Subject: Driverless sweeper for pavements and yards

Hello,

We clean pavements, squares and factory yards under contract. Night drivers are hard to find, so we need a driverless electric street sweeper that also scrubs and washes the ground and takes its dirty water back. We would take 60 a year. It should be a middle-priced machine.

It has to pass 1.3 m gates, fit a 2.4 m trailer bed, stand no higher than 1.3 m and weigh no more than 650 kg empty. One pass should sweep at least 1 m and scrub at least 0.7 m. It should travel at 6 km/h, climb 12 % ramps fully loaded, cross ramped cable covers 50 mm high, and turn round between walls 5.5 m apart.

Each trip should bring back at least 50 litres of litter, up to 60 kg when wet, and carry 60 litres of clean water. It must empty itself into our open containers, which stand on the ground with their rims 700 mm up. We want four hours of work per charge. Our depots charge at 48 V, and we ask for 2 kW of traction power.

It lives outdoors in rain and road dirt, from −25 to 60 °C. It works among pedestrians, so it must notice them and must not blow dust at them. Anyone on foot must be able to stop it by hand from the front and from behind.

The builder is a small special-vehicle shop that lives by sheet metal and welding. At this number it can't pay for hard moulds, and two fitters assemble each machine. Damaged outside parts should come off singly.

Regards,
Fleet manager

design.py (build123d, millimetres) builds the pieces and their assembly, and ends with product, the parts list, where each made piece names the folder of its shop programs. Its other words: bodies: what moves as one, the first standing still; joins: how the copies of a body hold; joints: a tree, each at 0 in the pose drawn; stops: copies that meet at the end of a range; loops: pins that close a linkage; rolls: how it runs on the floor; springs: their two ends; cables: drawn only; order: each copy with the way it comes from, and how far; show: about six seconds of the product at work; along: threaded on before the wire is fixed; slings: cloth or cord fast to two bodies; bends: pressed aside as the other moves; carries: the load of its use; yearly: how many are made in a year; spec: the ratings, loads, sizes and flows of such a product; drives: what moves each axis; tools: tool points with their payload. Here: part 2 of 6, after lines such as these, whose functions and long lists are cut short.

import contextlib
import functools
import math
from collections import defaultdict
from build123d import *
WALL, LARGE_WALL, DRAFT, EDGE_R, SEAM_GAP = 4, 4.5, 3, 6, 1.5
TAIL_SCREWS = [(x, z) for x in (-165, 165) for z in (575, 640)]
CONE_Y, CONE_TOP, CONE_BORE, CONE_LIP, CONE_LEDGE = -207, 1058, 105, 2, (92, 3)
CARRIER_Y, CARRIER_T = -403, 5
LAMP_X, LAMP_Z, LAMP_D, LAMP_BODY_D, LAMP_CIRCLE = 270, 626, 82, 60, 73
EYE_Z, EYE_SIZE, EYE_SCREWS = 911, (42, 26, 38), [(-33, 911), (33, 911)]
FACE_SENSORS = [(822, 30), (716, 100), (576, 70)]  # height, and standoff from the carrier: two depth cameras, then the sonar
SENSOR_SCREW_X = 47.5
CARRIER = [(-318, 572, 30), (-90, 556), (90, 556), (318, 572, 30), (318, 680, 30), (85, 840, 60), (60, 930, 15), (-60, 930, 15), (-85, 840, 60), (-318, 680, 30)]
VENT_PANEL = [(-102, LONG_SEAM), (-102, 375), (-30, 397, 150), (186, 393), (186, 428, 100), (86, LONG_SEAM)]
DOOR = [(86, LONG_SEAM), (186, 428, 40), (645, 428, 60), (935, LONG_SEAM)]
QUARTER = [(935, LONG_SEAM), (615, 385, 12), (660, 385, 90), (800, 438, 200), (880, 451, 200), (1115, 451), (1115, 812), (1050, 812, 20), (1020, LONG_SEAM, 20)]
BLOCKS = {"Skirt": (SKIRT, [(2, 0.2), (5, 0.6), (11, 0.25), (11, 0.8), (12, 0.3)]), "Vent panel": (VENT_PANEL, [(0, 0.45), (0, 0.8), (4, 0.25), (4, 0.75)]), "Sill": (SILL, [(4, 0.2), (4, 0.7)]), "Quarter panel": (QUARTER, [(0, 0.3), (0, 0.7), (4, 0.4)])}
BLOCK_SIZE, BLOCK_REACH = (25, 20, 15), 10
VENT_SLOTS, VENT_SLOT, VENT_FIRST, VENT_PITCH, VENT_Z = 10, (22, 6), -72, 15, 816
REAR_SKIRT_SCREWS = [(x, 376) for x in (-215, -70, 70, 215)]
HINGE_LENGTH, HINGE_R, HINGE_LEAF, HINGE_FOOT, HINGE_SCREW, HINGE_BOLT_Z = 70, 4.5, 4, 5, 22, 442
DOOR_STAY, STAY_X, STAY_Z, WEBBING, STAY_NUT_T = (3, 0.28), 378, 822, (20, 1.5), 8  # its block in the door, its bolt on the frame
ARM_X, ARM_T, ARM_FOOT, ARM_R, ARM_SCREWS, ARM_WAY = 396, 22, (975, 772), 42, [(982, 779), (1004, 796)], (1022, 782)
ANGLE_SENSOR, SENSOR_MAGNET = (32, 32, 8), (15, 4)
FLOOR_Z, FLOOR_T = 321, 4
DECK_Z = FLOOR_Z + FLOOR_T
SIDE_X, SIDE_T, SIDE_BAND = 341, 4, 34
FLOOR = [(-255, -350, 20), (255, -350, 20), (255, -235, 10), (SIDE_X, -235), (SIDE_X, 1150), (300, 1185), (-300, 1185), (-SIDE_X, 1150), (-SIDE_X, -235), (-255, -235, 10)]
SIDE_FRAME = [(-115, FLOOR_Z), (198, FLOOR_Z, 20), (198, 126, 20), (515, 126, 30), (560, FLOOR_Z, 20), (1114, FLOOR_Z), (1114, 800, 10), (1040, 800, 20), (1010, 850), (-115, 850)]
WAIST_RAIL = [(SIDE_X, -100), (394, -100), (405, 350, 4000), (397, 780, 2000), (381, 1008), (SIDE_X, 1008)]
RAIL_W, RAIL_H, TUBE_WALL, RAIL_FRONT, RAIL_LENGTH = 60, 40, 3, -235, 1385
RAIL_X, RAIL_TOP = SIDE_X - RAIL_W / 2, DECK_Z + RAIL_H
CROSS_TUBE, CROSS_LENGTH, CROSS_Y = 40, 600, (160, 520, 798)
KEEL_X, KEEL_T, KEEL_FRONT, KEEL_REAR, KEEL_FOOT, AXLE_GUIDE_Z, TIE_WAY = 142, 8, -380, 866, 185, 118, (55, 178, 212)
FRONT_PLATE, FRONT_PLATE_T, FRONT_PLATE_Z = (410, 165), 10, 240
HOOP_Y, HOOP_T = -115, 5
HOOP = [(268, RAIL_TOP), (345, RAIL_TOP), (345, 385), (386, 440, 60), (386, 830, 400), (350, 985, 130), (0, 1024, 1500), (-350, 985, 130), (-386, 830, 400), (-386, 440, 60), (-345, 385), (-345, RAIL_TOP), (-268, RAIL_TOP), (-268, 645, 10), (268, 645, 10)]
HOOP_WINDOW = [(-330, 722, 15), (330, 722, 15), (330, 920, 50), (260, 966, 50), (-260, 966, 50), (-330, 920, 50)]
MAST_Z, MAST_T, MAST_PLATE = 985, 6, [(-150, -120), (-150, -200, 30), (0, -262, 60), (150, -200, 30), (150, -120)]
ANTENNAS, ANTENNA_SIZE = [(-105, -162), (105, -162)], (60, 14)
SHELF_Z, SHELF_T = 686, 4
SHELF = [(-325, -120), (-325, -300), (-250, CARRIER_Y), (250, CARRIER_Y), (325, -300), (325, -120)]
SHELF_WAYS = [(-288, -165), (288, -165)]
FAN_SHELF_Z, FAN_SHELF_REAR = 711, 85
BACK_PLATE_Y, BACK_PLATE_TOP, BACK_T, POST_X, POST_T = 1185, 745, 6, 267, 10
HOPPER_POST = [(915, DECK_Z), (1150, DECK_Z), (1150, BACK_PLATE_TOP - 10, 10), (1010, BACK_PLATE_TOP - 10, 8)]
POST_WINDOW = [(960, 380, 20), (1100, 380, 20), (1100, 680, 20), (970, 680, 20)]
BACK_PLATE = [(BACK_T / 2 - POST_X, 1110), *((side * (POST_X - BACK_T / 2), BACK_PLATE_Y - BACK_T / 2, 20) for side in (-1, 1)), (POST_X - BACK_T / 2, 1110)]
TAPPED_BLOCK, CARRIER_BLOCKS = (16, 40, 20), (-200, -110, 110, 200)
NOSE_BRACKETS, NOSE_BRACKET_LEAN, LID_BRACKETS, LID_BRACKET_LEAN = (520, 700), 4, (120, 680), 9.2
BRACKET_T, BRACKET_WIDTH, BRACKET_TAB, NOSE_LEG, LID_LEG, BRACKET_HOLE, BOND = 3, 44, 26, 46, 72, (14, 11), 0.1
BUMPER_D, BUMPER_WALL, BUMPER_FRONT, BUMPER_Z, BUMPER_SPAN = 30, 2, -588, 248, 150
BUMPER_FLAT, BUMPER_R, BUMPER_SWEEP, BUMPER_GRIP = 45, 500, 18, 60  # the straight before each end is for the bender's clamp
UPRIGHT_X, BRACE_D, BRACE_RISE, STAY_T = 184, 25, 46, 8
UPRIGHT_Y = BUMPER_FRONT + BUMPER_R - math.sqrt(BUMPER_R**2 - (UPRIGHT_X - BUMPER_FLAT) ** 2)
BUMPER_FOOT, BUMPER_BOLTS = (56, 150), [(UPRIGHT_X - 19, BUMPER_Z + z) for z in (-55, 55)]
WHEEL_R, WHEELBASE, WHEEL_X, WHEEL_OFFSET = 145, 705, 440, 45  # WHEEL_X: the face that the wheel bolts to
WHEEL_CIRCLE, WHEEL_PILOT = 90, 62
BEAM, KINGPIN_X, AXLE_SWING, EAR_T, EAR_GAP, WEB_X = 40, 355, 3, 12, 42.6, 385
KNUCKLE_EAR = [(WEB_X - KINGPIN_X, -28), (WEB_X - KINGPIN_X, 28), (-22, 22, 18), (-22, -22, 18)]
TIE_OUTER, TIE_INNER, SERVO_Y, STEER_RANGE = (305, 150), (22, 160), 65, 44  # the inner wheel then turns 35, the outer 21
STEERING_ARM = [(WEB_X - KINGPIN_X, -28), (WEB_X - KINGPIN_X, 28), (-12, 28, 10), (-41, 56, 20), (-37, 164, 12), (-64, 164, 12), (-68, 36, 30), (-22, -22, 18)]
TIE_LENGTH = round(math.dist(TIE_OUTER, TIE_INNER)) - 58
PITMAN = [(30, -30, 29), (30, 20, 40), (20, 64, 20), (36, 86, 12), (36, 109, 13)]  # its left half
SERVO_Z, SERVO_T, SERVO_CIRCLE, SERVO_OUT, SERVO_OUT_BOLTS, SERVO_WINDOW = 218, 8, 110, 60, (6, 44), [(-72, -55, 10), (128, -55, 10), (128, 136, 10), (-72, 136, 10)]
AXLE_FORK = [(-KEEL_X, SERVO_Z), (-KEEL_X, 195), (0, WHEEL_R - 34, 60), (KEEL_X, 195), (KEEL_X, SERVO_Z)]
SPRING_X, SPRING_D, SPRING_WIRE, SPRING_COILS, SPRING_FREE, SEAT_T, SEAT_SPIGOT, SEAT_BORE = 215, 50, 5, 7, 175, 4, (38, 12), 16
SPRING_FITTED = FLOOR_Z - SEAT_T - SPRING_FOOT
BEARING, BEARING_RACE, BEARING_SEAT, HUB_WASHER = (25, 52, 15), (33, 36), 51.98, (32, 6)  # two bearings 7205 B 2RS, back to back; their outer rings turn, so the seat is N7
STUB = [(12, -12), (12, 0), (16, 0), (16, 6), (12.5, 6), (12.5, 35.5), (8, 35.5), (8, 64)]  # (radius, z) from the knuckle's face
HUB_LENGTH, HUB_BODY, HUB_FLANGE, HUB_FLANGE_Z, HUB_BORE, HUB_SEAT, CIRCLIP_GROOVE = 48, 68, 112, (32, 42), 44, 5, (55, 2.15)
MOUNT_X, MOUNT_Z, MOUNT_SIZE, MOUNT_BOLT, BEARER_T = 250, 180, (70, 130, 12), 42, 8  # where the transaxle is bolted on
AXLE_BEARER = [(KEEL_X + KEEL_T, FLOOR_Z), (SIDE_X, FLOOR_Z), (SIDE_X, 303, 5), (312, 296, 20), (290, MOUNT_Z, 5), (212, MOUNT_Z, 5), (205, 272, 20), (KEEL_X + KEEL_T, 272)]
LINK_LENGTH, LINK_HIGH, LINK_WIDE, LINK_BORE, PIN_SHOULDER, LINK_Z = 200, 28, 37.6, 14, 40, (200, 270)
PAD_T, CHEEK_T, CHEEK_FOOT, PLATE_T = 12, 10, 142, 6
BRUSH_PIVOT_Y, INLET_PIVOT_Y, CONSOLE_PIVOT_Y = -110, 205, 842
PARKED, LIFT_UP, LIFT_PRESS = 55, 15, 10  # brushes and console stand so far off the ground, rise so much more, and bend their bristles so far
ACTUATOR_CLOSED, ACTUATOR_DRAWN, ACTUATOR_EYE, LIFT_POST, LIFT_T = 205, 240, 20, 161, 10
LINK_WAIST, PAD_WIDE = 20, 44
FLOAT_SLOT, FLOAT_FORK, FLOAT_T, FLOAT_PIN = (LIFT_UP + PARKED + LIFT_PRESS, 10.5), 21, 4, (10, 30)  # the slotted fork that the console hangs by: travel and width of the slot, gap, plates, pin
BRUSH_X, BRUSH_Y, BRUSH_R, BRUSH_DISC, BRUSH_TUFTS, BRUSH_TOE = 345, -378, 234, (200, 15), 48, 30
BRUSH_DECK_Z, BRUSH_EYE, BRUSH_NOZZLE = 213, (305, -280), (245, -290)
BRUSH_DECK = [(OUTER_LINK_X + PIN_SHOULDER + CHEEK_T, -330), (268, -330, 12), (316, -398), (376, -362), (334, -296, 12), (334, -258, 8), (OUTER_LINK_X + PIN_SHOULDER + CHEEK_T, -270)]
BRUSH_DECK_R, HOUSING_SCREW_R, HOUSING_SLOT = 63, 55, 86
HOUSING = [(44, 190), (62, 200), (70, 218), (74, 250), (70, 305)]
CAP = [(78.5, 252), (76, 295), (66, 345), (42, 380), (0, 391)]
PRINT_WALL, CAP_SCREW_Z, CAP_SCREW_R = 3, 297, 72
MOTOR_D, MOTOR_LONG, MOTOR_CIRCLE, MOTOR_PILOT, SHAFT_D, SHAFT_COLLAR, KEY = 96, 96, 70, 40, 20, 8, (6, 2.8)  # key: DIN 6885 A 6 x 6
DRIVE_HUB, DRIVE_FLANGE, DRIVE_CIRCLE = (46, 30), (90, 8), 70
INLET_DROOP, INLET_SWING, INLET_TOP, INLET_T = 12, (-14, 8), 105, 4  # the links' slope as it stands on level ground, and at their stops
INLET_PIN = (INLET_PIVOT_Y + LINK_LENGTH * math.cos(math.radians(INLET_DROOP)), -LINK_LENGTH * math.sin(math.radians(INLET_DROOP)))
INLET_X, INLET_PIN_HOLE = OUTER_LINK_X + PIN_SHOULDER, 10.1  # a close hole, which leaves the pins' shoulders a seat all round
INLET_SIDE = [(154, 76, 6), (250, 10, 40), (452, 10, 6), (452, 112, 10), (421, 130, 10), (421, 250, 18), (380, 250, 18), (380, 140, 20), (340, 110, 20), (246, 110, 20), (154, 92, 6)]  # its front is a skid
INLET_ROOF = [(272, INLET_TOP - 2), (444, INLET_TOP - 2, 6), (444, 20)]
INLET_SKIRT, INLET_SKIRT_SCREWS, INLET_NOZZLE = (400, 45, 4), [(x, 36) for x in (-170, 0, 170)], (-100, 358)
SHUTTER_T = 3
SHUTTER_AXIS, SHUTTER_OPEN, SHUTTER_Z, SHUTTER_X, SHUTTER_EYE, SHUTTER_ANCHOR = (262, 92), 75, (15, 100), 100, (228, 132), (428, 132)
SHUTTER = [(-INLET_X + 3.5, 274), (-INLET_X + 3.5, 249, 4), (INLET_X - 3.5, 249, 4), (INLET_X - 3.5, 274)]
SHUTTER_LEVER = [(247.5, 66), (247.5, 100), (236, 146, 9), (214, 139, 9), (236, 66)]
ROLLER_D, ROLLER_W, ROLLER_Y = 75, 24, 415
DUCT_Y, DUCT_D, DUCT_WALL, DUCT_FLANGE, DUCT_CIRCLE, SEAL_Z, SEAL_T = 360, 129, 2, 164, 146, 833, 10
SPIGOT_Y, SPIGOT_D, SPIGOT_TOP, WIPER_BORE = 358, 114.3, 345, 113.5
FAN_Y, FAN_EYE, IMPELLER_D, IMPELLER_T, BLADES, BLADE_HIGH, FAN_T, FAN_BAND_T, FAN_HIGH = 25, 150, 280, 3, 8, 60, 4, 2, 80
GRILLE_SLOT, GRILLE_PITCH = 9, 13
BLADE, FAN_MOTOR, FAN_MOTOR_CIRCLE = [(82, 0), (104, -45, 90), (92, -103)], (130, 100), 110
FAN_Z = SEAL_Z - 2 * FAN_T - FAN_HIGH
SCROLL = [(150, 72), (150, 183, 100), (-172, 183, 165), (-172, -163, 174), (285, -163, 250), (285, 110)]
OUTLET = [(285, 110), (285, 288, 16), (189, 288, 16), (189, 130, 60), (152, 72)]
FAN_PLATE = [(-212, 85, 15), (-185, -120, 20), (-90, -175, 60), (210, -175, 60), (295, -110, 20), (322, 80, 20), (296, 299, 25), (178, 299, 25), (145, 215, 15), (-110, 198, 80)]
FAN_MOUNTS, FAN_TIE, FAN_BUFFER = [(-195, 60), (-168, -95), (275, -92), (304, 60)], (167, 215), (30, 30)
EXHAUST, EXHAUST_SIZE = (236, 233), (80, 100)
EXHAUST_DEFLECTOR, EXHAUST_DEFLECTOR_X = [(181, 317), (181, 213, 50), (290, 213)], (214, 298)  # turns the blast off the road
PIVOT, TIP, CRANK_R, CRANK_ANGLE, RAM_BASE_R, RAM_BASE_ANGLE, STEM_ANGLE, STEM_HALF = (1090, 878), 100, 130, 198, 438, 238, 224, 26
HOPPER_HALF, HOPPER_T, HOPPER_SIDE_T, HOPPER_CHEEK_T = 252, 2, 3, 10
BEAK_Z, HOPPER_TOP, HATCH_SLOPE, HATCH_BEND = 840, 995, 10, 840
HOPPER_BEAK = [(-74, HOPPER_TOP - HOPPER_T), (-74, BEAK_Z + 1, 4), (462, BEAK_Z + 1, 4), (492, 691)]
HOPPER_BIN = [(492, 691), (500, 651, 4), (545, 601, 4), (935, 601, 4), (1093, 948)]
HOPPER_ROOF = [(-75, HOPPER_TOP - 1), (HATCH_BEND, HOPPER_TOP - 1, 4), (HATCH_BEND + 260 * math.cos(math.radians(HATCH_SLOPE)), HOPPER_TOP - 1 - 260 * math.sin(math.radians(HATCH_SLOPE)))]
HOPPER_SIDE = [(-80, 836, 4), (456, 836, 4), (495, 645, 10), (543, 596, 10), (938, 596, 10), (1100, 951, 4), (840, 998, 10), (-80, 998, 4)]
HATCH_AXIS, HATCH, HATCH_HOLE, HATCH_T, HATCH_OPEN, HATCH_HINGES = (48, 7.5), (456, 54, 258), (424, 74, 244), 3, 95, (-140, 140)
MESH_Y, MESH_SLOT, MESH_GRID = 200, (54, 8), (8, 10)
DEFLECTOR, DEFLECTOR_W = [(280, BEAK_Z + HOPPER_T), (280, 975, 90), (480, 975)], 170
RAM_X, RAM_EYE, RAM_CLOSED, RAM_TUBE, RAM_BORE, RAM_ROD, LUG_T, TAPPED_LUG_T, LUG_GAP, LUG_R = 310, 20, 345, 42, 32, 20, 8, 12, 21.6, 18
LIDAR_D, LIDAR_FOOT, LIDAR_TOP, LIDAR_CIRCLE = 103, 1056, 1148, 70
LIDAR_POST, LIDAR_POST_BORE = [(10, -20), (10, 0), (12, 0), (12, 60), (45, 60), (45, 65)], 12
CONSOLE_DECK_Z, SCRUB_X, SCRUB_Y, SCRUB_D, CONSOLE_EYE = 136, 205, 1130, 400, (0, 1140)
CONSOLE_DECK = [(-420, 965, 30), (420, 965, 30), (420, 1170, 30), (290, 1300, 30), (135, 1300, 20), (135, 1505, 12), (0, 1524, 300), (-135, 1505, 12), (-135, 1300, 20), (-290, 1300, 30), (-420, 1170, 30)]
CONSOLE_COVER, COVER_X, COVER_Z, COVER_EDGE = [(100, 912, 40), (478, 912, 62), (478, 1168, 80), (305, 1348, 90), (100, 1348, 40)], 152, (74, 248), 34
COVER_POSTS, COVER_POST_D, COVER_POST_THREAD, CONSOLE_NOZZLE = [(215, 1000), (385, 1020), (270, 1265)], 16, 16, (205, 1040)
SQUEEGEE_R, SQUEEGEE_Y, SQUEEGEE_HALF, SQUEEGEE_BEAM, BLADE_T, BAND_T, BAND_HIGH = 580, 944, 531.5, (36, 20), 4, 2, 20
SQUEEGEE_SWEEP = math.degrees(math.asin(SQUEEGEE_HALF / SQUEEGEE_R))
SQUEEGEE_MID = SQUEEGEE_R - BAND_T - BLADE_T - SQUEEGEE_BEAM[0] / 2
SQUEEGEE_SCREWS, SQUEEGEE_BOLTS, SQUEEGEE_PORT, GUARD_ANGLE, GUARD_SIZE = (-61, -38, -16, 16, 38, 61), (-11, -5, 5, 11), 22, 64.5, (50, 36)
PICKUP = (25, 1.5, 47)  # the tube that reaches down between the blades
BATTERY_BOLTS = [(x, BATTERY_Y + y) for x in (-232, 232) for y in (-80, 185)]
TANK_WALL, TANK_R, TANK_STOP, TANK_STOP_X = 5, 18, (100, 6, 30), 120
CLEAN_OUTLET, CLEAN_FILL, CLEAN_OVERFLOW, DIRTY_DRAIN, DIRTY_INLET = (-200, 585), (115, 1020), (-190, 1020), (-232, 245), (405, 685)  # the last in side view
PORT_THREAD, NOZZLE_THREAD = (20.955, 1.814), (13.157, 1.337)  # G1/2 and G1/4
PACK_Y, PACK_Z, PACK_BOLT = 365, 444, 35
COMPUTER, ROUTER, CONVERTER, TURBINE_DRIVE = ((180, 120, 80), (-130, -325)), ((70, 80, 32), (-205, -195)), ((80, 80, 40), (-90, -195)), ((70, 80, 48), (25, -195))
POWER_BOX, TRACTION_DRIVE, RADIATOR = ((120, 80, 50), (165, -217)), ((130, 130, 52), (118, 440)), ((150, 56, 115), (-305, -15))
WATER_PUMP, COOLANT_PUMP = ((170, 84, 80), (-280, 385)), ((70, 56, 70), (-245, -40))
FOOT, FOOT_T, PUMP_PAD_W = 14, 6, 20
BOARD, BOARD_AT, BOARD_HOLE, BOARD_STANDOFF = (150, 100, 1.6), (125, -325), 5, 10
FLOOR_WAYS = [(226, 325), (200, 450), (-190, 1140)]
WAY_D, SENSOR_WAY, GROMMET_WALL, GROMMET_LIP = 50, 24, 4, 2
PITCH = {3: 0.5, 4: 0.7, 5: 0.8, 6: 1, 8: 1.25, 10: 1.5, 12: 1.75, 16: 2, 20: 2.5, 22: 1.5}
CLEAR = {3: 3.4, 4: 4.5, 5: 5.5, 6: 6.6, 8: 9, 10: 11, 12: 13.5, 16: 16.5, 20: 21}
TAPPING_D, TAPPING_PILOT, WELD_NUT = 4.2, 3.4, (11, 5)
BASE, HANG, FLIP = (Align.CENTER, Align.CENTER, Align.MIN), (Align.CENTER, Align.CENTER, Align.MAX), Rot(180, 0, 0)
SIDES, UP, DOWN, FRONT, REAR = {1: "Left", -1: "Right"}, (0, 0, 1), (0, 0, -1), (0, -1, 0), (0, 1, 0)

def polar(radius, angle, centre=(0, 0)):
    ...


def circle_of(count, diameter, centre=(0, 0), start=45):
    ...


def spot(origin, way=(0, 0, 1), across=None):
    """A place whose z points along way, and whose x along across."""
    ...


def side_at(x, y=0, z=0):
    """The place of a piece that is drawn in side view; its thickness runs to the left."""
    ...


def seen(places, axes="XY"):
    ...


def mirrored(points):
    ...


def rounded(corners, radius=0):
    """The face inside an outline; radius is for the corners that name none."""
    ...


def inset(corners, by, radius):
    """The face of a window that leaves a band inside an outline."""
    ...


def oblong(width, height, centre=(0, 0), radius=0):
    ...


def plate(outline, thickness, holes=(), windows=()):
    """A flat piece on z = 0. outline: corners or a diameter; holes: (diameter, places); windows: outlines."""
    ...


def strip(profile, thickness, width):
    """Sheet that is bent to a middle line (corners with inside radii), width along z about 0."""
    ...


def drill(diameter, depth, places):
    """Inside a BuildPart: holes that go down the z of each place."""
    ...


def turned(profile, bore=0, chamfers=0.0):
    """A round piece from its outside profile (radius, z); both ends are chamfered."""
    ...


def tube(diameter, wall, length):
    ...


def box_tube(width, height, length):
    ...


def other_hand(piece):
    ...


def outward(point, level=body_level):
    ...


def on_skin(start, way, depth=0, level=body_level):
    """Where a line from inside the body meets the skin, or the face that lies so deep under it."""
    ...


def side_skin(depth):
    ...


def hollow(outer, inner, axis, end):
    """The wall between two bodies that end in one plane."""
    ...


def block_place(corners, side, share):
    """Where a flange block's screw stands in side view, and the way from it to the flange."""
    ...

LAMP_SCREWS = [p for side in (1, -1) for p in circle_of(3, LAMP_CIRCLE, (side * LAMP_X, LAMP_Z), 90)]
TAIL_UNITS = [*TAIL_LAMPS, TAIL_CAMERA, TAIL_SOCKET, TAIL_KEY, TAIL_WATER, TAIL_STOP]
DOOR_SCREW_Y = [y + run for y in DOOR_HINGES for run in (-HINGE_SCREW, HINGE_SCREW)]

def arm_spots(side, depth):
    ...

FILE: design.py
@functools.cache
def make_left_arm_cover():
    lean = math.degrees(math.atan2(PIVOT[1] - ARM_FOOT[1], PIVOT[0] - ARM_FOOT[0]))
    head = [(*polar(ARM_R * math.sqrt(2), lean + turn, PIVOT), ARM_R - 2) for turn in (-45, 45)]
    with BuildPart() as part:
        with BuildSketch(Plane.YZ.offset(ARM_X)):
            add(rounded([*head, (ARM_FOOT[0] - 40, ARM_FOOT[1] - 8, 8), (ARM_FOOT[0] + 40, ARM_FOOT[1] - 20, 30)]))
        extrude(amount=ARM_T, dir=(1, 0, 0))
        fillet(part.faces().sort_by(Axis.X)[-1].edges(), 7)
        with BuildSketch(Plane.YZ.offset(ARM_X)):
            add(rounded([(962, 768), (1028, 768), (1040, 806), (996, 806)], 6))
        extrude(amount=25, dir=(-1, 0, 0))
        add(side_skin(0), mode=Mode.SUBTRACT)
        drill(24, 10, [spot((ARM_X, *PIVOT), (-1, 0, 0))])
        with Locations(spot((ARM_X + ARM_T, *PIVOT), (1, 0, 0), (0, 1, 0))):
            Box(ANGLE_SENSOR[0] + 0.4, ANGLE_SENSOR[1] + 0.4, 2 * ANGLE_SENSOR[2], mode=Mode.SUBTRACT)
        spots = [p * Rot(180, 0, 0) for p in arm_spots(1, 2)]
        drill(TAPPING_PILOT, 14, spots[:2])
        drill(CLEAR[4], 26, spots[2:])
        lead = Vector(ARM_X + ARM_T - 8, *PIVOT) - Vector(ARM_X + 10, *ARM_WAY)
        drill(6, lead.length + 2, [spot((ARM_X + ARM_T - 8, *PIVOT), lead)])
    return part.part


def make_right_arm_cover():
    return other_hand(make_left_arm_cover())


def cap_screw_spots(radius):
    return [spot((*polar(radius, angle), CAP_SCREW_Z), (*polar(1, angle), 0)) for angle in (40, 140)]


HOUSING_SCREWS = circle_of(3, 2 * HOUSING_SCREW_R, start=270)


def make_brush_housing():
    with BuildPart() as part:
        with BuildSketch(Plane.XZ):
            with BuildLine():
                outside = Spline(*HOUSING)
                inside = Spline((HOUSING[0][0] - 2, HOUSING[0][1] + PRINT_WALL), (HOUSING[1][0] - 2, HOUSING[1][1] + 2), *((r - PRINT_WALL, z) for r, z in HOUSING[2:]))
                Line(outside @ 0, inside @ 0)
                Line(outside @ 1, inside @ 1)
            make_face()
        revolve(axis=Axis.Z)
        with Locations(*((*p, BRUSH_DECK_Z) for p in HOUSING_SCREWS)):
            Cylinder(5, 13, align=HANG)
        with Locations(*cap_screw_spots(CAP_SCREW_R)):
            Cylinder(6, 8, align=HANG)
        with Locations((0, 0, BRUSH_DECK_Z - 2)):
            Box(HOUSING_SLOT, 100, 120, align=(Align.CENTER, Align.MIN, Align.MIN), mode=Mode.SUBTRACT)
        drill(TAPPING_PILOT, 11, [*(Pos(*p, BRUSH_DECK_Z) for p in HOUSING_SCREWS), *cap_screw_spots(CAP_SCREW_R)])
    return part.part


@functools.cache
def make_left_brush_cap():
    foot = CAP[0][1]
    with BuildPart() as part:
        with BuildSketch(Plane.XZ):
            with BuildLine():
                outside = Spline(*CAP, tangents=((0, 1), (-1, 0)))
                inside = Spline(*((r - PRINT_WALL, z - k * 0.6) for k, (r, z) in enumerate(CAP[:-1])), (0, CAP[-1][1] - PRINT_WALL), tangents=((0, 1), (-1, 0)))
                Line(outside @ 0, inside @ 0)
                Line(outside @ 1, inside @ 1)
            make_face()
        revolve(axis=Axis.Z)
        with BuildSketch(Plane.YZ.rotated((0, 0, -BRUSH_TOE))):  # an ear hangs down on each side
            add(rounded([(-100, foot + 40), (-60, foot + 40, 14), (-53, foot + 2, 12), (-16, foot + 2, 14), (-4, foot + 34, 20), (100, foot + 34), (100, 420), (-100, 420)]))
        extrude(amount=100, both=True, mode=Mode.INTERSECT)
        with Locations(*cap_screw_spots(CAP_SCREW_R)):
            Cylinder(6, 5, align=BASE)
        drill(CLEAR[4], 8, cap_screw_spots(CAP_SCREW_R + 6))
    return part.part


def make_right_brush_cap():
    return other_hand(make_left_brush_cap())


def console_cover_form(depth, past=0):
    foot, top = COVER_Z
    with BuildPart() as part:
        with BuildSketch(Plane.XY.offset(foot - past)):
            add(rounded([(x if x > COVER_X else COVER_X - 120, y, r + 15) for x, y, r in CONSOLE_COVER]))
            offset(amount=past * math.tan(math.radians(DRAFT)) - depth - 0.01)
        extrude(amount=top - depth - foot + past, dir=(0, 0, 1), taper=DRAFT)
        fillet(part.faces().sort_by(Axis.Z)[-1].edges(), COVER_EDGE - depth)
    return part.part


@functools.cache
def make_left_console_cover():
    with BuildPart() as part:
        add(hollow(console_cover_form(0), console_cover_form(WALL), Axis.Z, 0))
        split(bisect_by=Plane.YZ.offset(COVER_X))
        drill(CLEAR[6], 10, [(*p, COVER_Z[1]) for p in COVER_POSTS])
    return part.part


def make_right_console_cover():
    return other_hand(make_left_console_cover())


# ---------------------------------------------------------------- where the screws stand that plates are drilled for


def foot_holes(size):
    return [(u * (size[0] + FOOT) / 2, v * (size[1] / 2 - 10)) for u in (-1, 1) for v in (-1, 1)]


ON_SHELF = {"Computer": COMPUTER, "Router": ROUTER, "Converter": CONVERTER, "Turbine drive": TURBINE_DRIVE, "Power box": POWER_BOX}
UNITS = {
    **{name: (size, Pos(*at, SHELF_Z + SHELF_T)) for name, (size, at) in ON_SHELF.items()},
    **{name: (size, Pos(*at, FAN_SHELF_Z + SHELF_T) * Rot(0, 0, -90)) for name, (size, at) in (("Radiator", RADIATOR), ("Coolant pump", COOLANT_PUMP))},
    "Traction drive": (TRACTION_DRIVE[0], spot((SIDE_X, *TRACTION_DRIVE[1]), (-1, 0, 0), FRONT)),
    "Water pump": (WATER_PUMP[0], spot((*WATER_PUMP[1], FLOOR_Z - PLATE_T), DOWN, REAR)),
}


def unit_screws(*names):
    return [UNITS[name][1] * Pos(*hole, FOOT_T) for name in names for hole in foot_holes(UNITS[name][0])]


def bracket_place(start, way, face, lean):
    """Where a bracket stands whose leg lies on a plate that faces so, and whose tab is bonded to the skin."""
    normal, face = Vector(outward(on_skin(start, way))), Vector(face)
    up = (normal - face * normal.dot(face)).normalized()
    plane = Plane(start, x_dir=face, z_dir=face.cross(up))
    corners = [plane.from_local_coords((u, -u * math.tan(math.radians(lean)), w * BRACKET_WIDTH / 2)) for u in (2 * BRACKET_T, BRACKET_TAB + 2) for w in (-1, 1)]
    return plane.location * Pos(0, min((on_skin(c, up, LARGE_WALL + BOND / 2) - c).length for c in corners), 0)


def bracket_screws(places, leg):
    return [place * spot((BRACKET_T, BRACKET_HOLE[0] - leg, w * BRACKET_HOLE[1]), (1, 0, 0)) for place in places for w in (-1, 1)]


NOSE_BRACKET_SPOTS = [bracket_place((side * SIDE_X, HOOP_Y - HOOP_T, z), (side, 0, 0), FRONT, NOSE_BRACKET_LEAN) for side in SIDES for z in NOSE_BRACKETS]
LID_BRACKET_SPOTS = {side: [bracket_place((side * (HOPPER_HALF + HOPPER_SIDE_T), y, HOPPER_TOP), UP, (side, 0, 0), LID_BRACKET_LEAN) for y in LID_BRACKETS] for side in SIDES}
BLOCK_BOLTS = [block_place(corners, *block)[0] for corners, blocks in BLOCKS.values() for block in blocks]
HINGE_BOLTS = [(y, HINGE_BOLT_Z) for y in DOOR_SCREW_Y]
PACK_BOLTS = [(PACK_Y + run, PACK_Z) for run in (-PACK_BOLT, PACK_BOLT)]
DUCT_BOLTS = circle_of(4, DUCT_CIRCLE, (0, DUCT_Y))
SERVO_BOLTS = circle_of(4, SERVO_CIRCLE, (0, SERVO_Y), 0)
BOARD_HOLES = [(u * (BOARD[0] / 2 - BOARD_HOLE), v * (BOARD[1] / 2 - BOARD_HOLE)) for u in (-1, 0, 1) for v in (-1, 1)]
BOARD_POSTS = [(BOARD_AT[0] + x, BOARD_AT[1] + y) for x, y in BOARD_HOLES]
CARRIER_BOLTS = [(x, SHELF_Z - TAPPED_BLOCK[0] / 2) for x in CARRIER_BLOCKS]
STAY_Y = block_place(DOOR, *DOOR_STAY)[0][0]
SENSOR_SCREWS = [(side * SENSOR_SCREW_X, z) for z, _ in FACE_SENSORS for side in SIDES]
EYE_BACK_SCREWS = mirrored([(14, EYE_Z)])
CRANK, RAM_BASE = polar(CRANK_R, CRANK_ANGLE, PIVOT), polar(RAM_BASE_R, RAM_BASE_ANGLE, PIVOT)
BRUSH_EYE_Z, CONSOLE_EYE_Z = BRUSH_DECK_Z + PLATE_T + LIFT_POST, CONSOLE_DECK_Z + PLATE_T + LIFT_POST


def inlet_stop():
    """The one place between the inlet's links where a buffer meets the upper link at its lowest, and the lower at its highest."""
    reach, (low, high) = (LINK_WAIST + FAN_BUFFER[0]) / 2, (math.radians(angle) for angle in INLET_SWING)
    run = (LINK_Z[1] - LINK_Z[0] - reach / math.cos(low) - reach / math.cos(high)) / (math.tan(high) - math.tan(low))
    return INLET_PIVOT_Y + run, LINK_Z[0] + reach / math.cos(high) + run * math.tan(high)


# ---------------------------------------------------------------- frame


def make_floor():
    holes = [(CLEAR[6], DUCT_BOLTS), (CLEAR[8], BATTERY_BOLTS), (WAY_D, [*FLOOR_WAYS, CLEAN_OUTLET, DIRTY_DRAIN]), (DUCT_D - 2 * DUCT_WALL, [(0, DUCT_Y)])]
    return plate(FLOOR, FLOOR_T, holes, [SERVO_WINDOW, oblong(64, 96, (CONSOLE_EYE[0], CONSOLE_EYE[1] - 15), 10), oblong(*(size + 8 for size in EXHAUST_SIZE), EXHAUST, 10)])


def make_rail():
    return box_tube(RAIL_W, RAIL_H, RAIL_LENGTH)


def make_cross_tube():
    return box_tube(CROSS_TUBE, CROSS_TUBE, CROSS_LENGTH)


def make_keel():
    guide, stop = EAR_GAP / 2, WHEEL_R + BEAM / 2 / math.cos(math.radians(AXLE_SWING)) + (KEEL_X + KEEL_T) * math.tan(math.radians(AXLE_SWING))
    tie_front, tie_rear, tie_top = TIE_WAY
    axle = [(-80, KEEL_FOOT, 10), (-55, AXLE_GUIDE_Z, 10), (-guide, AXLE_GUIDE_Z, 3), (-guide, stop), (guide, stop), (guide, AXLE_GUIDE_Z, 3), (tie_front - 5, AXLE_GUIDE_Z, 10)]
    tie = [(tie_front, tie_top, 10), (tie_rear, tie_top, 10), (tie_rear, KEEL_FOOT, 3)]
    notches = [(y + u * CROSS_TUBE / 2, FLOOR_Z - v * CROSS_TUBE) for y in CROSS_Y[::-1] for u, v in ((1.01, 0), (1.01, 1), (-1.01, 1), (-1.01, 0))]
    outline = [(KEEL_FRONT, FLOOR_Z), (KEEL_FRONT, KEEL_FOOT), *axle, *tie, (KEEL_REAR, KEEL_FOOT, 5), (KEEL_REAR, FLOOR_Z), *notches]
    pins = [(y, z) for y in (BRUSH_PIVOT_Y, INLET_PIVOT_Y, CONSOLE_PIVOT_Y) for z in LINK_Z]
    return plate(outline, KEEL_T, [(CLEAR[10], pins), (8, [inlet_stop()]), (70, [(y, 255) for y in (-300, -200, 340, 440, 610)])])


def make_front_plate():
    return plate(oblong(*FRONT_PLATE, (0, FRONT_PLATE_Z), 12), FRONT_PLATE_T, [(10, mirrored(BUMPER_BOLTS)), (22, mirrored([(112, FRONT_PLATE_Z - 45)]))])


def make_link_pad():
    return plate(oblong(PAD_WIDE, LINK_Z[1] - LINK_Z[0] + PAD_WIDE, (0, sum(LINK_Z) / 2), 8), PAD_T, [(10, [(0, z) for z in LINK_Z])])


def make_side_frame():
    windows = [inset(VENT_PANEL, SIDE_BAND, 12) - rounded(oblong(400, 300, (100, 370))), inset(DOOR, SIDE_BAND, 20), inset([QUARTER[0], (660, 449), *QUARTER[5:7], (1020, 812)], SIDE_BAND, 15), oblong(230, 130, (356, 240), 25), oblong(160, 26, (VENT_FIRST + 67, VENT_Z + 11), 8)]
    tapped = seen(unit_screws("Traction drive"), "YZ")
    return plate(SIDE_FRAME, SIDE_T, [(CLEAR[6], [*BLOCK_BOLTS, (STAY_Y, STAY_Z)]), (CLEAR[5], HINGE_BOLTS), (CLEAR[8], PACK_BOLTS), (4, tapped)], windows)


def make_waist_rail():
    return plate(WAIST_RAIL, SHELF_T)


def make_hoop():
    return plate(HOOP, HOOP_T, [(CLEAR[6], seen(bracket_screws(NOSE_BRACKET_SPOTS, NOSE_LEG), "XZ"))], [HOOP_WINDOW])


def make_mast_plate():
    return plate(MAST_PLATE, MAST_T, [(CLEAR[20], [(0, CONE_Y)]), (12, ANTENNAS)])


def make_front_shelf():
    return plate(SHELF, SHELF_T, [(4, seen(unit_screws(*ON_SHELF))), (3, BOARD_POSTS), (WAY_D, SHELF_WAYS)])


def make_sensor_carrier():
    holes = [(5, [*LAMP_SCREWS, *EYE_SCREWS]), (CLEAR[4], [*SENSOR_SCREWS, *EYE_BACK_SCREWS]), (CLEAR[6], CARRIER_BOLTS), (LAMP_BODY_D + 2, mirrored([(LAMP_X, LAMP_Z)])), (SENSOR_WAY, [(0, z) for z, _ in FACE_SENSORS]), (14, [(0, EYE_Z)])]
    return plate(CARRIER, CARRIER_T, holes)


def make_brush_lift_arm():
    y, z = BRUSH_EYE[1], BRUSH_EYE_Z + ACTUATOR_DRAWN
    return plate([(HOOP_Y - HOOP_T, z - 14), (HOOP_Y - HOOP_T, SHELF_Z), (y - 18, SHELF_Z), (y - 18, z - 14, 12)], LIFT_T, [(8, [(y, z)])])


def make_console_lift_arm():
    y, z, back = CONSOLE_EYE[1], CONSOLE_EYE_Z + ACTUATOR_DRAWN, BACK_PLATE_Y - BACK_T
    return plate([(back, z - 14), (back, z + 80), (y - 16, z + 16, 14), (y - 16, z - 14, 12)], LIFT_T, [(8, [(y, z)])])


def make_fan_shelf():
    notch = FAN_MOTOR[0] / 2 + 10
    outline = [(-SIDE_X, HOOP_Y), (SIDE_X, HOOP_Y), (SIDE_X, FAN_SHELF_REAR), (notch, FAN_SHELF_REAR, 8), (notch, HOOP_Y + 22, 60), (-notch, HOOP_Y + 22, 60), (-notch, FAN_SHELF_REAR, 8), (-SIDE_X, FAN_SHELF_REAR)]
    return plate(outline, SHELF_T, [(CLEAR[8], FAN_MOUNTS), (4, seen(unit_screws("Radiator", "Coolant pump")))])


def make_servo_shelf():
    return plate([(-KEEL_X, -35), (KEEL_X, -35), (KEEL_X, 135), (-KEEL_X, 135)], SERVO_T, [(SERVO_OUT + 4, [(0, SERVO_Y)]), (8, SERVO_BOLTS)])


def make_front_axle_fork():
    return plate(AXLE_FORK, EAR_T, [(16.04, [(0, WHEEL_R)])])


def make_rear_axle_fork():
    return plate(AXLE_FORK, EAR_T, [(12, [(0, WHEEL_R)])])


def make_axle_bearer():
    return plate(AXLE_BEARER, BEARER_T)


def make_axle_mount():
    wide, long, thick = MOUNT_SIZE
    return plate(oblong(wide, long), thick, [(CLEAR[12], [(0, -MOUNT_BOLT), (0, MOUNT_BOLT)])])


def make_axle_web():
    long, high = MOUNT_SIZE[1], FLOOR_Z - MOUNT_Z - MOUNT_SIZE[2]
    return plate(oblong(long, high, (0, high / 2)), PLATE_T, windows=[oblong(long / 2, high / 2, (0, high / 2), 20)])


def make_pump_pad():
    return plate(oblong(PUMP_PAD_W, WATER_PUMP[0][1], radius=3), PLATE_T, [(4, [(0, v) for _, v in foot_holes(WATER_PUMP[0])[:2]])])


def make_tapped_block():
    with BuildPart() as part:
        Box(*TAPPED_BLOCK, align=HANG)
        drill(6, TAPPED_BLOCK[2], [(0, 0, 0)])
    return part.part


def make_hopper_post():
    stem = lambda run, across: polar(across, STEM_ANGLE + 90, polar(run, STEM_ANGLE, PIVOT))
    head = [(*stem(150, STEM_HALF), 30), (*stem(-STEM_HALF, STEM_HALF), STEM_HALF - 1), (*stem(-STEM_HALF, -STEM_HALF), STEM_HALF - 1), (*stem(215, -STEM_HALF), 40)]
    return plate([*HOPPER_POST, *head], POST_T, [(23, [PIVOT])], [POST_WINDOW])


def ram_lug(hole, thickness):
    y, z = RAM_BASE
    head = [(y + LUG_R, z - 30, 40), (y + LUG_R, z + LUG_R, LUG_R - 0.1), (y - LUG_R, z + LUG_R, LUG_R - 0.1), (y - LUG_R, z - 30, 40)]
    return plate([(y - 70, RAIL_TOP), (y + 40, RAIL_TOP), *head], thickness, [(hole, [RAM_BASE])])


def make_inner_ram_lug():
    return ram_lug(12, TAPPED_LUG_T)


def make_outer_ram_lug():
    return ram_lug(16.04, LUG_T)


def make_tank_stop():
    with BuildPart() as part:
        Box(*TANK_STOP, align=BASE)
    return part.part


BACK_PLATE_AT = Pos(0, 0, (DECK_Z + BACK_PLATE_TOP) / 2)


def make_back_plate():
    with BuildPart() as part:
        add(BACK_PLATE_AT * strip(BACK_PLATE, BACK_T, BACK_PLATE_TOP - DECK_Z))
        for diameter, places in ((6, [*TAIL_SCREWS, *REAR_SKIRT_SCREWS]), (36, TAIL_UNITS)):
            drill(diameter, BACK_T, [spot((x, BACK_PLATE_Y, z), REAR) for x, z in places])
    return part.part


def bracket_profile(leg, lean):
    corner = (BRACKET_T / 2, -BRACKET_T / 2 * (1 + math.sin(math.radians(lean))) / math.cos(math.radians(lean)))
    return [(corner[0], -leg), (*corner, BRACKET_T), polar(BRACKET_TAB, -lean, corner)]


def bracket(leg, lean):
    with BuildPart() as part:
        add(strip(bracket_profile(leg, lean), BRACKET_T, BRACKET_WIDTH))
        drill(CLEAR[6], BRACKET_T, bracket_screws([Location()], leg))
    return part.part


def make_nose_bracket():
    return bracket(NOSE_LEG, NOSE_BRACKET_LEAN)


def make_lid_bracket():
    return bracket(LID_LEG, LID_BRACKET_LEAN)


def make_flange_block():
    """Its face at +x has the draft of the flange that it is bonded to."""
    long, wide, deep = BLOCK_SIZE
    with BuildPart() as part:
        with BuildSketch(Plane.XZ):
            Polygon((BLOCK_REACH - wide, 0), (BLOCK_REACH, 0), (BLOCK_REACH - deep * math.tan(math.radians(DRAFT)), deep), (BLOCK_REACH - wide, deep), align=None)
        extrude(amount=long / 2, both=True)
        drill(6, deep, [(0, 0, deep)])
    return part.part


def make_lidar_post():
    with BuildPart() as part:
        add(turned(LIDAR_POST, LIDAR_POST_BORE, 1))
        drill(CLEAR[5], 10, [(*p, LIDAR_POST[-1][1]) for p in circle_of(3, LIDAR_CIRCLE)])
    return part.part


# ---------------------------------------------------------------- bumper

BUMPER_ARC_END = polar(BUMPER_R, BUMPER_SWEEP - 90, (BUMPER_FLAT, BUMPER_R))
BUMPER_BEND = polar(BUMPER_GRIP, BUMPER_SWEEP, BUMPER_ARC_END)
BRACE_ANGLE, BRACE_HALF = math.degrees(math.atan2(BRACE_RISE, UPRIGHT_X)), math.hypot(BRACE_RISE, UPRIGHT_X)
COPE_D = BUMPER_D + 0.1


def make_bumper_bow():
    """The upper half of the loop; turned over, it is the lower."""
    rise = BUMPER_SPAN / 2
    half_way, turn, tip = polar(BUMPER_R, BUMPER_SWEEP / 2 - 90, (BUMPER_FLAT, BUMPER_R)), polar(rise / math.sqrt(2), BUMPER_SWEEP, BUMPER_BEND), polar(rise, BUMPER_SWEEP, BUMPER_BEND)
    with BuildPart() as part:
        with BuildLine() as path:
            Line((-BUMPER_FLAT, 0, rise), (BUMPER_FLAT, 0, rise))
            for side in SIDES:
                ThreePointArc(*((side * x, y, rise) for x, y in ((BUMPER_FLAT, 0), half_way, BUMPER_ARC_END)))
                Line(*((side * x, y, rise) for x, y in (BUMPER_ARC_END, BUMPER_BEND)))
                ThreePointArc(*((side * x, y, z) for (x, y), z in ((BUMPER_BEND, rise), (turn, rise / math.sqrt(2)), (tip, 0))))
        with BuildSketch(Plane(path.wire() @ 0, z_dir=path.wire() % 0)):
            Circle(BUMPER_D / 2)
            Circle(BUMPER_D / 2 - BUMPER_WALL, mode=Mode.SUBTRACT)
        sweep(path=path.wire())
    return part.part


def coped(diameter, start, end, copes):
    """A tube along z whose ends are cut round other tubes: (place along z, their diameter, their angle to it)."""
    with BuildPart() as part:
        add(Pos(0, 0, start) * tube(diameter, BUMPER_WALL, end - start))
        for z, across, angle in copes:
            with Locations(Location((0, 0, z), (0, angle, 0))):
                Cylinder(across / 2, 200, mode=Mode.SUBTRACT)
    return part.part


UPRIGHT = (BUMPER_D, 6 - BUMPER_SPAN / 2, BUMPER_SPAN / 2 - 6, [(u * BUMPER_SPAN / 2, COPE_D + 0.2, 90) for u in (-1, 1)])
LONG_BRACE = (BRACE_D, 6 - BRACE_HALF, BRACE_HALF - 6, [(u * BRACE_HALF, COPE_D, 90 - BRACE_ANGLE) for u in (-1, 1)])
SHORT_BRACE = (BRACE_D, 16, BRACE_HALF - 6, [(0, BRACE_D + 0.1, -2 * BRACE_ANGLE), (BRACE_HALF, COPE_D, 90 - BRACE_ANGLE)])


def make_bumper_upright():
    return coped(*UPRIGHT)


def make_long_brace():
    return coped(*LONG_BRACE)


def make_short_brace():
    return coped(*SHORT_BRACE)


BUMPER_FOOT_Y = KEEL_FRONT - FRONT_PLATE_T


def make_bumper_stay():
    front, rear = UPRIGHT_Y + BUMPER_D / 2, BUMPER_FOOT_Y - STAY_T
    return plate([(front, BUMPER_Z - 30), (rear, BUMPER_Z - 42), (rear, BUMPER_Z + 42), (front, BUMPER_Z + 30)], STAY_T, windows=[oblong(rear - front - 44, 28, ((front + rear) / 2, BUMPER_Z), 12)])


def make_bumper_foot():
    return plate(oblong(*BUMPER_FOOT, (UPRIGHT_X - STAY_T, BUMPER_Z), 8), STAY_T, [(CLEAR[10], BUMPER_BOLTS)])


# ---------------------------------------------------------------- front axle and steering

KNUCKLE_X = WEB_X + EAR_T
HUB_X = WHEEL_X - HUB_FLANGE_Z[1]


def make_axle_beam():
    with BuildPart() as part:
        Box(2 * KINGPIN_X + BEAM, BEAM, BEAM)
        drill(18, BEAM, [*((side * KINGPIN_X, 0, BEAM / 2) for side in SIDES), spot((0, BEAM / 2, 0), REAR)])
    return part.part


def make_knuckle_ear():
    return plate(KNUCKLE_EAR, EAR_T, [(12, [(0, 0)])])

def make_steering_arm():
    return plate(STEERING_ARM, EAR_T, [(16.04, [(0, 0)]), (10, [(TIE_OUTER[0] - KINGPIN_X, TIE_OUTER[1])])])


def make_knuckle_web():
    return plate(oblong(2 * KNUCKLE_EAR[1][1], EAR_GAP + 2 * EAR_T), EAR_T, [(2 * STUB[0][0] + 0.1, [(0, 0)])])


def make_stub_axle():
    return turned(STUB, chamfers=1)


def make_wheel_hub():
    (flange, face), (groove, slot) = HUB_FLANGE_Z, CIRCLIP_GROOVE
    with BuildPart() as part:
        add(turned([(HUB_BODY / 2, 0), (HUB_BODY / 2, flange), (HUB_FLANGE / 2, flange), (HUB_FLANGE / 2, face), (WHEEL_PILOT / 2, face), (WHEEL_PILOT / 2, HUB_LENGTH)], HUB_BORE, 1))
        Cylinder(BEARING_SEAT / 2, HUB_SEAT + 2 * BEARING[2], align=BASE, mode=Mode.SUBTRACT)
        chamfer(part.edges().filter_by(GeomType.CIRCLE).group_by(Axis.Z)[0].sort_by(SortBy.RADIUS)[0], 0.5)
        drill(groove, slot, [(0, 0, HUB_SEAT)])
        drill(10, face - flange, [(*p, face) for p in circle_of(4, WHEEL_CIRCLE)])
    return part.part


def make_hub_washer():
    return plate(*HUB_WASHER, [(CLEAR[16], [(0, 0)])])


SPRING_SEAT = [(SPRING_D / 2 + 2, 0), (SPRING_D / 2 + 2, SEAT_T), (SEAT_SPIGOT[0] / 2, SEAT_T), (SEAT_SPIGOT[0] / 2, SEAT_T + SEAT_SPIGOT[1])]


def make_spring_seat():
    return turned(SPRING_SEAT, SEAT_BORE, 1)


def make_axle_spring():
    return tube(SPRING_D, SPRING_WIRE, SPRING_FITTED)


def make_pitman_arm():
    return plate([*PITMAN, *((-x, *more) for x, *more in PITMAN[::-1])], EAR_T, [(CLEAR[6], circle_of(*SERVO_OUT_BOLTS, start=0)), (10, mirrored([(TIE_INNER[0], TIE_INNER[1] - SERVO_Y)]))])


TIE_D, TIE_THREAD = 16, 24


def tapped_bar(diameter, length, size, depth):
    """A round bar with a blind thread in each end."""
    with BuildPart() as part:
        add(turned([(diameter / 2, 0), (diameter / 2, length)], chamfers=0.5))
        drill(size, depth, [FLIP, Pos(0, 0, length)])
        drill(size - PITCH[size], depth + 3 * PITCH[size], [FLIP, Pos(0, 0, length)])
    return part.part


def make_tie_rod():
    return tapped_bar(TIE_D, TIE_LENGTH, 10, TIE_THREAD)


# ---------------------------------------------------------------- links and carriers


def make_link():
    with BuildPart() as part:
        with BuildSketch() as side:
            with Locations((0, 0), (LINK_LENGTH, 0)):
                Circle(LINK_HIGH / 2)
            Rectangle(LINK_LENGTH, LINK_WAIST, align=(Align.MIN, Align.CENTER))
            fillet(side.vertices().filter_by(lambda v: abs(abs(v.Y) - LINK_WAIST / 2) < 0.01), 12)
        extrude(amount=LINK_WIDE / 2, both=True)
        drill(LINK_BORE, LINK_WIDE, [(x, 0, LINK_WIDE / 2) for x in (0, LINK_LENGTH)])
    return part.part


def make_cheek():
    top = LINK_Z[1] + PAD_WIDE / 2
    return plate([(-26, CHEEK_FOOT), (26, CHEEK_FOOT), (20, top, 18), (-20, top, 18)], CHEEK_T, [(10, [(0, z) for z in LINK_Z])])


LIFT_POST_OUTLINE = [(-20, 0), (20, 0), (15, LIFT_POST + 15, 14), (-15, LIFT_POST + 15, 14)]


def make_lift_post():
    return plate(LIFT_POST_OUTLINE, LIFT_T, [(8, [(0, LIFT_POST)])])


def make_console_lift_post():
    """Raised, the console hangs by the top of the slot; lowered, it lies on its brushes by its own weight and rides up over bumps."""
    travel, wide = FLOAT_SLOT
    with BuildSketch() as slot:
        with Locations((0, LIFT_POST + (FLOAT_PIN[0] - wide - travel) / 2)):
            SlotCenterToCenter(travel, wide, rotation=90)
    return plate(LIFT_POST_OUTLINE, FLOAT_T, windows=[slot.sketch])


def motor_holes(centre, start=45):
    return [(MOTOR_PILOT + 0.4, [centre]), (CLEAR[6], circle_of(4, MOTOR_CIRCLE, centre, start))]


def make_brush_deck():
    centre = (BRUSH_X, BRUSH_Y)
    with BuildPart() as part:
        with BuildSketch():
            add(rounded(BRUSH_DECK))
            with Locations(centre):
                Circle(BRUSH_DECK_R)
        extrude(amount=PLATE_T)
        for diameter, places in (*motor_holes(centre, 45 + BRUSH_TOE), (CLEAR[4], circle_of(3, 2 * HOUSING_SCREW_R, centre, 270 + BRUSH_TOE)), (NOZZLE_THREAD[0], [BRUSH_NOZZLE])):
            drill(diameter, PLATE_T, [(*p, PLATE_T) for p in places])
    return part.part


def make_drive_hub():
    (body, long), (flange, thick) = DRIVE_HUB, DRIVE_FLANGE
    with BuildPart() as part:
        add(turned([(flange / 2, 0), (flange / 2, thick), (body / 2, thick), (body / 2, long)], SHAFT_D, 1))
        with Locations((SHAFT_D / 2 + KEY[1], 0, 0)):
            Box(SHAFT_D / 2, KEY[0], long, align=(Align.MAX, Align.CENTER, Align.MIN), mode=Mode.SUBTRACT)
        drill(6, thick, [(*p, thick) for p in circle_of(4, DRIVE_CIRCLE)])
    return part.part


# ---------------------------------------------------------------- washing console


def on_squeegee(angle, radius=SQUEEGEE_MID):
    """Plan place on the squeegee's arc, so many degrees to the left of its middle."""
    return polar(radius, 90 - angle, (0, SQUEEGEE_Y))


def make_console_deck():
    motors = [holes for side in SIDES for holes in motor_holes((side * SCRUB_X, SCRUB_Y))]
    holes = [(CLEAR[6], mirrored(COVER_POSTS)), (NOZZLE_THREAD[0], mirrored([CONSOLE_NOZZLE])), (CLEAR[8], [on_squeegee(a) for a in SQUEEGEE_BOLTS]), (PORT_THREAD[0], [on_squeegee(0)])]
    return plate(CONSOLE_DECK, PLATE_T, [*motors, *holes], [oblong(130, 200, (0, 1330), 30), *(oblong(90, 110, (side * 345, 1125), 30) for side in SIDES)])


COVER_POST = COVER_Z[1] - WALL - CONSOLE_DECK_Z - PLATE_T


def make_cover_post():
    return tapped_bar(COVER_POST_D, COVER_POST, 6, COVER_POST_THREAD)


SQUEEGEE_SCREW_Z = CONSOLE_DECK_Z - BAND_HIGH / 2
OUTER_BAND_R, INNER_BLADE_R = SQUEEGEE_R - BAND_T, SQUEEGEE_MID - SQUEEGEE_BEAM[0] / 2 - BLADE_T
BLADE_NOTCH, BLADE_NOTCHES = (8, 14), range(-60, 61, 10)


def squeegee_spots(radius, way, angles=SQUEEGEE_SCREWS, z=SQUEEGEE_SCREW_Z):
    return [spot((*on_squeegee(a, radius), z), (*polar(way, 90 - a), 0), UP) for a in angles]


def squeegee_arc(radius, thickness, high):
    with BuildPart() as part:
        with BuildSketch(Plane((0, SQUEEGEE_Y, 0), x_dir=(*polar(1, 90 - SQUEEGEE_SWEEP), 0), z_dir=(*polar(1, -SQUEEGEE_SWEEP), 0))):
            with Locations((radius, CONSOLE_DECK_Z)):
                Rectangle(thickness, high, align=(Align.MIN, Align.MAX))
        revolve(axis=Axis((0, SQUEEGEE_Y, 0), UP), revolution_arc=2 * SQUEEGEE_SWEEP)
    return part.part


def squeegee_strip(radius, thickness, high, notches=()):
    with BuildPart() as part:
        add(squeegee_arc(radius, thickness, high))
        drill(CLEAR[5], thickness + 2, squeegee_spots(radius + thickness + 1, 1))
        for place in squeegee_spots(radius, 1, notches, PARKED):
            with Locations(place):
                Box(2 * BLADE_NOTCH[1], BLADE_NOTCH[0], 4 * thickness, mode=Mode.SUBTRACT)
    return part.part


def make_squeegee_beam():
    wide, high = SQUEEGEE_BEAM
    with BuildPart() as part:
        add(squeegee_arc(SQUEEGEE_MID - wide / 2, wide, high))
        drill(8, high, [(*on_squeegee(a), CONSOLE_DECK_Z) for a in (*SQUEEGEE_BOLTS, -GUARD_ANGLE, GUARD_ANGLE)])
        drill(SQUEEGEE_PORT, high, [(*on_squeegee(0), CONSOLE_DECK_Z)])
        drill(5, wide + 2, squeegee_spots(SQUEEGEE_MID + wide / 2 + 1, 1))
    return part.part


def make_pickup_tube():
    return tube(*PICKUP)


def make_outer_blade():
    return squeegee_strip(OUTER_BAND_R - BLADE_T, BLADE_T, CONSOLE_DECK_Z - PARKED)


def make_inner_blade():
    return squeegee_strip(INNER_BLADE_R, BLADE_T, CONSOLE_DECK_Z - PARKED, BLADE_NOTCHES)


def make_outer_band():
    return squeegee_strip(OUTER_BAND_R, BAND_T, BAND_HIGH)


def make_inner_band():
    return squeegee_strip(INNER_BLADE_R - BAND_T, BAND_T, BAND_HIGH)


# ---------------------------------------------------------------- inlet and duct

INLET_PINS = [(INLET_PIN[0], z + INLET_PIN[1]) for z in LINK_Z]
INLET_BACK = INLET_ROOF[-1][0] + INLET_T / 2
SHUTTER_AT = Pos(0, 0, sum(SHUTTER_Z) / 2)


def make_inlet_side():
    return plate(INLET_SIDE, INLET_T, [(INLET_PIN_HOLE, [*INLET_PINS, (ROLLER_Y, ROLLER_D / 2)]), (8.1, [SHUTTER_AXIS])])


def make_inlet_roof():
    with BuildPart() as part:
        add(side_at(0) * strip(INLET_ROOF, INLET_T, 2 * INLET_X))
        drill(SPIGOT_D + 0.2, INLET_T, [(0, SPIGOT_Y, INLET_TOP)])
        drill(NOZZLE_THREAD[0], INLET_T, [(*INLET_NOZZLE, INLET_TOP)])
        drill(4, INLET_T, [spot((x, INLET_BACK, z), REAR) for x, z in INLET_SKIRT_SCREWS])
    return part.part


def make_spigot():
    return tube(SPIGOT_D, DUCT_WALL, SPIGOT_TOP - INLET_TOP + INLET_T)


def make_inlet_skirt():
    wide, high, thick = INLET_SKIRT
    return plate(oblong(wide, high, (0, high / 2 + 2), 3), thick, [(CLEAR[4], INLET_SKIRT_SCREWS)])


def make_skirt_band():
    return plate(oblong(INLET_SKIRT[0], BAND_HIGH, (0, INLET_SKIRT_SCREWS[0][1]), 3), BAND_T, [(CLEAR[4], INLET_SKIRT_SCREWS)])


def make_shutter():
    with BuildPart() as part:
        add(SHUTTER_AT * strip(SHUTTER, SHUTTER_T, SHUTTER_Z[1] - SHUTTER_Z[0]))
        drill(CLEAR[6], 2 * INLET_X, [side_at(INLET_X, *SHUTTER_AXIS)])
    return part.part


def make_shutter_lever():
    return plate(SHUTTER_LEVER, LUG_T, [(6, [SHUTTER_EYE])])


def make_shutter_anchor():
    y, z = SHUTTER_ANCHOR
    return plate([(y - 16, INLET_TOP), (y + 10, INLET_TOP), (y + 10, z + 10, 9), (y - 10, z + 10, 9)], LUG_T, [(6, [SHUTTER_ANCHOR])])


WIPER_T, RING_T = 3, 4
DUCT_FOOT = DECK_Z + WIPER_T + RING_T


def make_duct():
    return tube(DUCT_D, DUCT_WALL, SEAL_Z - RING_T - DUCT_FOOT)


def make_duct_flange():
    return plate(DUCT_FLANGE, RING_T, [(DUCT_D - 2 * DUCT_WALL, [(0, 0)]), (CLEAR[6], circle_of(4, DUCT_CIRCLE))])


def make_duct_wiper():
    return plate(DUCT_FLANGE, WIPER_T, [(WIPER_BORE, [(0, SPIGOT_Y - DUCT_Y)]), (CLEAR[6], circle_of(4, DUCT_CIRCLE))])


def make_duct_seal():
    # like all foam seals it is drawn at its free thickness, into what squeezes it by 30%
    return plate(DUCT_FLANGE, SEAL_T, [(DUCT_D - 2 * DUCT_WALL, [(0, 0)])])


# ---------------------------------------------------------------- turbine

FAN_STANDOFFS = [*FAN_MOUNTS, FAN_TIE]
EXHAUST_FOOT = FLOOR_Z


def grille(diameter, centre):
    """Slots that fill a round opening, and keep fingers from the impeller."""
    reach = (diameter - GRILLE_SLOT) / 2
    rows = int(reach / GRILLE_PITCH)
    with BuildSketch() as slots:
        for y in (GRILLE_PITCH * k for k in range(-rows, rows + 1)):
            with Locations((centre[0], centre[1] + y)):
                SlotCenterToCenter(2 * math.floor(math.sqrt(reach**2 - y**2)), GRILLE_SLOT)
    return slots.sketch


def make_turbine_floor():
    holes = [(CLEAR[8], FAN_STANDOFFS), (MOTOR_PILOT + 0.4, [(0, FAN_Y)]), (CLEAR[6], circle_of(4, FAN_MOTOR_CIRCLE, (0, FAN_Y)))]
    return plate(FAN_PLATE, FAN_T, holes, [oblong(*(size - 2 * TUBE_WALL for size in EXHAUST_SIZE), EXHAUST, TUBE_WALL)])


def make_turbine_cover():
    return plate(FAN_PLATE, FAN_T, [(CLEAR[8], FAN_STANDOFFS)], [grille(FAN_EYE, (0, FAN_Y))])


def make_turbine_scroll():
    return strip(SCROLL, FAN_BAND_T, FAN_HIGH)


def make_turbine_outlet():
    return strip(OUTLET, FAN_BAND_T, FAN_HIGH)


def make_exhaust_pipe():
    return box_tube(*EXHAUST_SIZE, FAN_Z - EXHAUST_FOOT)


def make_exhaust_deflector():
    return strip(EXHAUST_DEFLECTOR, FAN_BAND_T, EXHAUST_DEFLECTOR_X[1] - EXHAUST_DEFLECTOR_X[0])


def make_turbine_seal():
    return plate(FAN_EYE + 40, SEAL_T, [(FAN_EYE, [(0, 0)])])


def make_impeller_disc():
    return plate(IMPELLER_D, IMPELLER_T, [(DRIVE_HUB[0] + 0.3, [(0, 0)]), (CLEAR[6], circle_of(4, DRIVE_CIRCLE))])


def make_impeller_ring():
    return plate(IMPELLER_D, IMPELLER_T, [(FAN_EYE, [(0, 0)])])


def make_impeller_blade():
    return strip(BLADE, IMPELLER_T, BLADE_HIGH)


# ---------------------------------------------------------------- hopper

HATCH_AT = spot((0, HATCH_BEND, HOPPER_TOP), (0, *polar(1, 90 - HATCH_SLOPE)), (1, 0, 0))  # y runs down the roof's slope


def hatch_outline(size, radius):
    wide, start, end = size
    return oblong(wide, end - start, (0, (start + end) / 2), radius)


def make_hopper_side():
    return plate(HOPPER_SIDE, HOPPER_SIDE_T, [(CLEAR[6], seen(bracket_screws(LID_BRACKET_SPOTS[1], LID_LEG), "YZ"))])


def make_hopper_beak():
    with BuildPart() as part:
        add(side_at(0) * strip(HOPPER_BEAK, HOPPER_T, 2 * HOPPER_HALF))
        drill(DUCT_D - 2 * DUCT_WALL, HOPPER_T, [(0, DUCT_Y, BEAK_Z + HOPPER_T)])
        drill(FAN_EYE, HOPPER_T, [(0, FAN_Y, BEAK_Z + HOPPER_T)])
    return part.part


def make_hopper_bin():
    return strip(HOPPER_BIN, HOPPER_T, 2 * HOPPER_HALF)


def make_hopper_roof():
    with BuildPart() as part:
        add(side_at(0) * strip(HOPPER_ROOF, HOPPER_T, 2 * HOPPER_HALF))
        with BuildSketch(Plane(HATCH_AT)):
            add(rounded(hatch_outline(HATCH_HOLE, 15)))
        extrude(amount=5, both=True, mode=Mode.SUBTRACT)
    return part.part


def make_mesh():
    wide, high = 2 * HOPPER_HALF, HOPPER_TOP - BEAK_Z - 2 * HOPPER_T
    with BuildPart() as part:
        with BuildSketch():
            Rectangle(wide, high)
            with GridLocations(MESH_SLOT[0] + 6, MESH_SLOT[1] + 5, *MESH_GRID):
                SlotOverall(*MESH_SLOT, mode=Mode.SUBTRACT)
        extrude(amount=HOPPER_T)
    return part.part


def make_deflector():
    return strip(DEFLECTOR, HOPPER_T, DEFLECTOR_W)
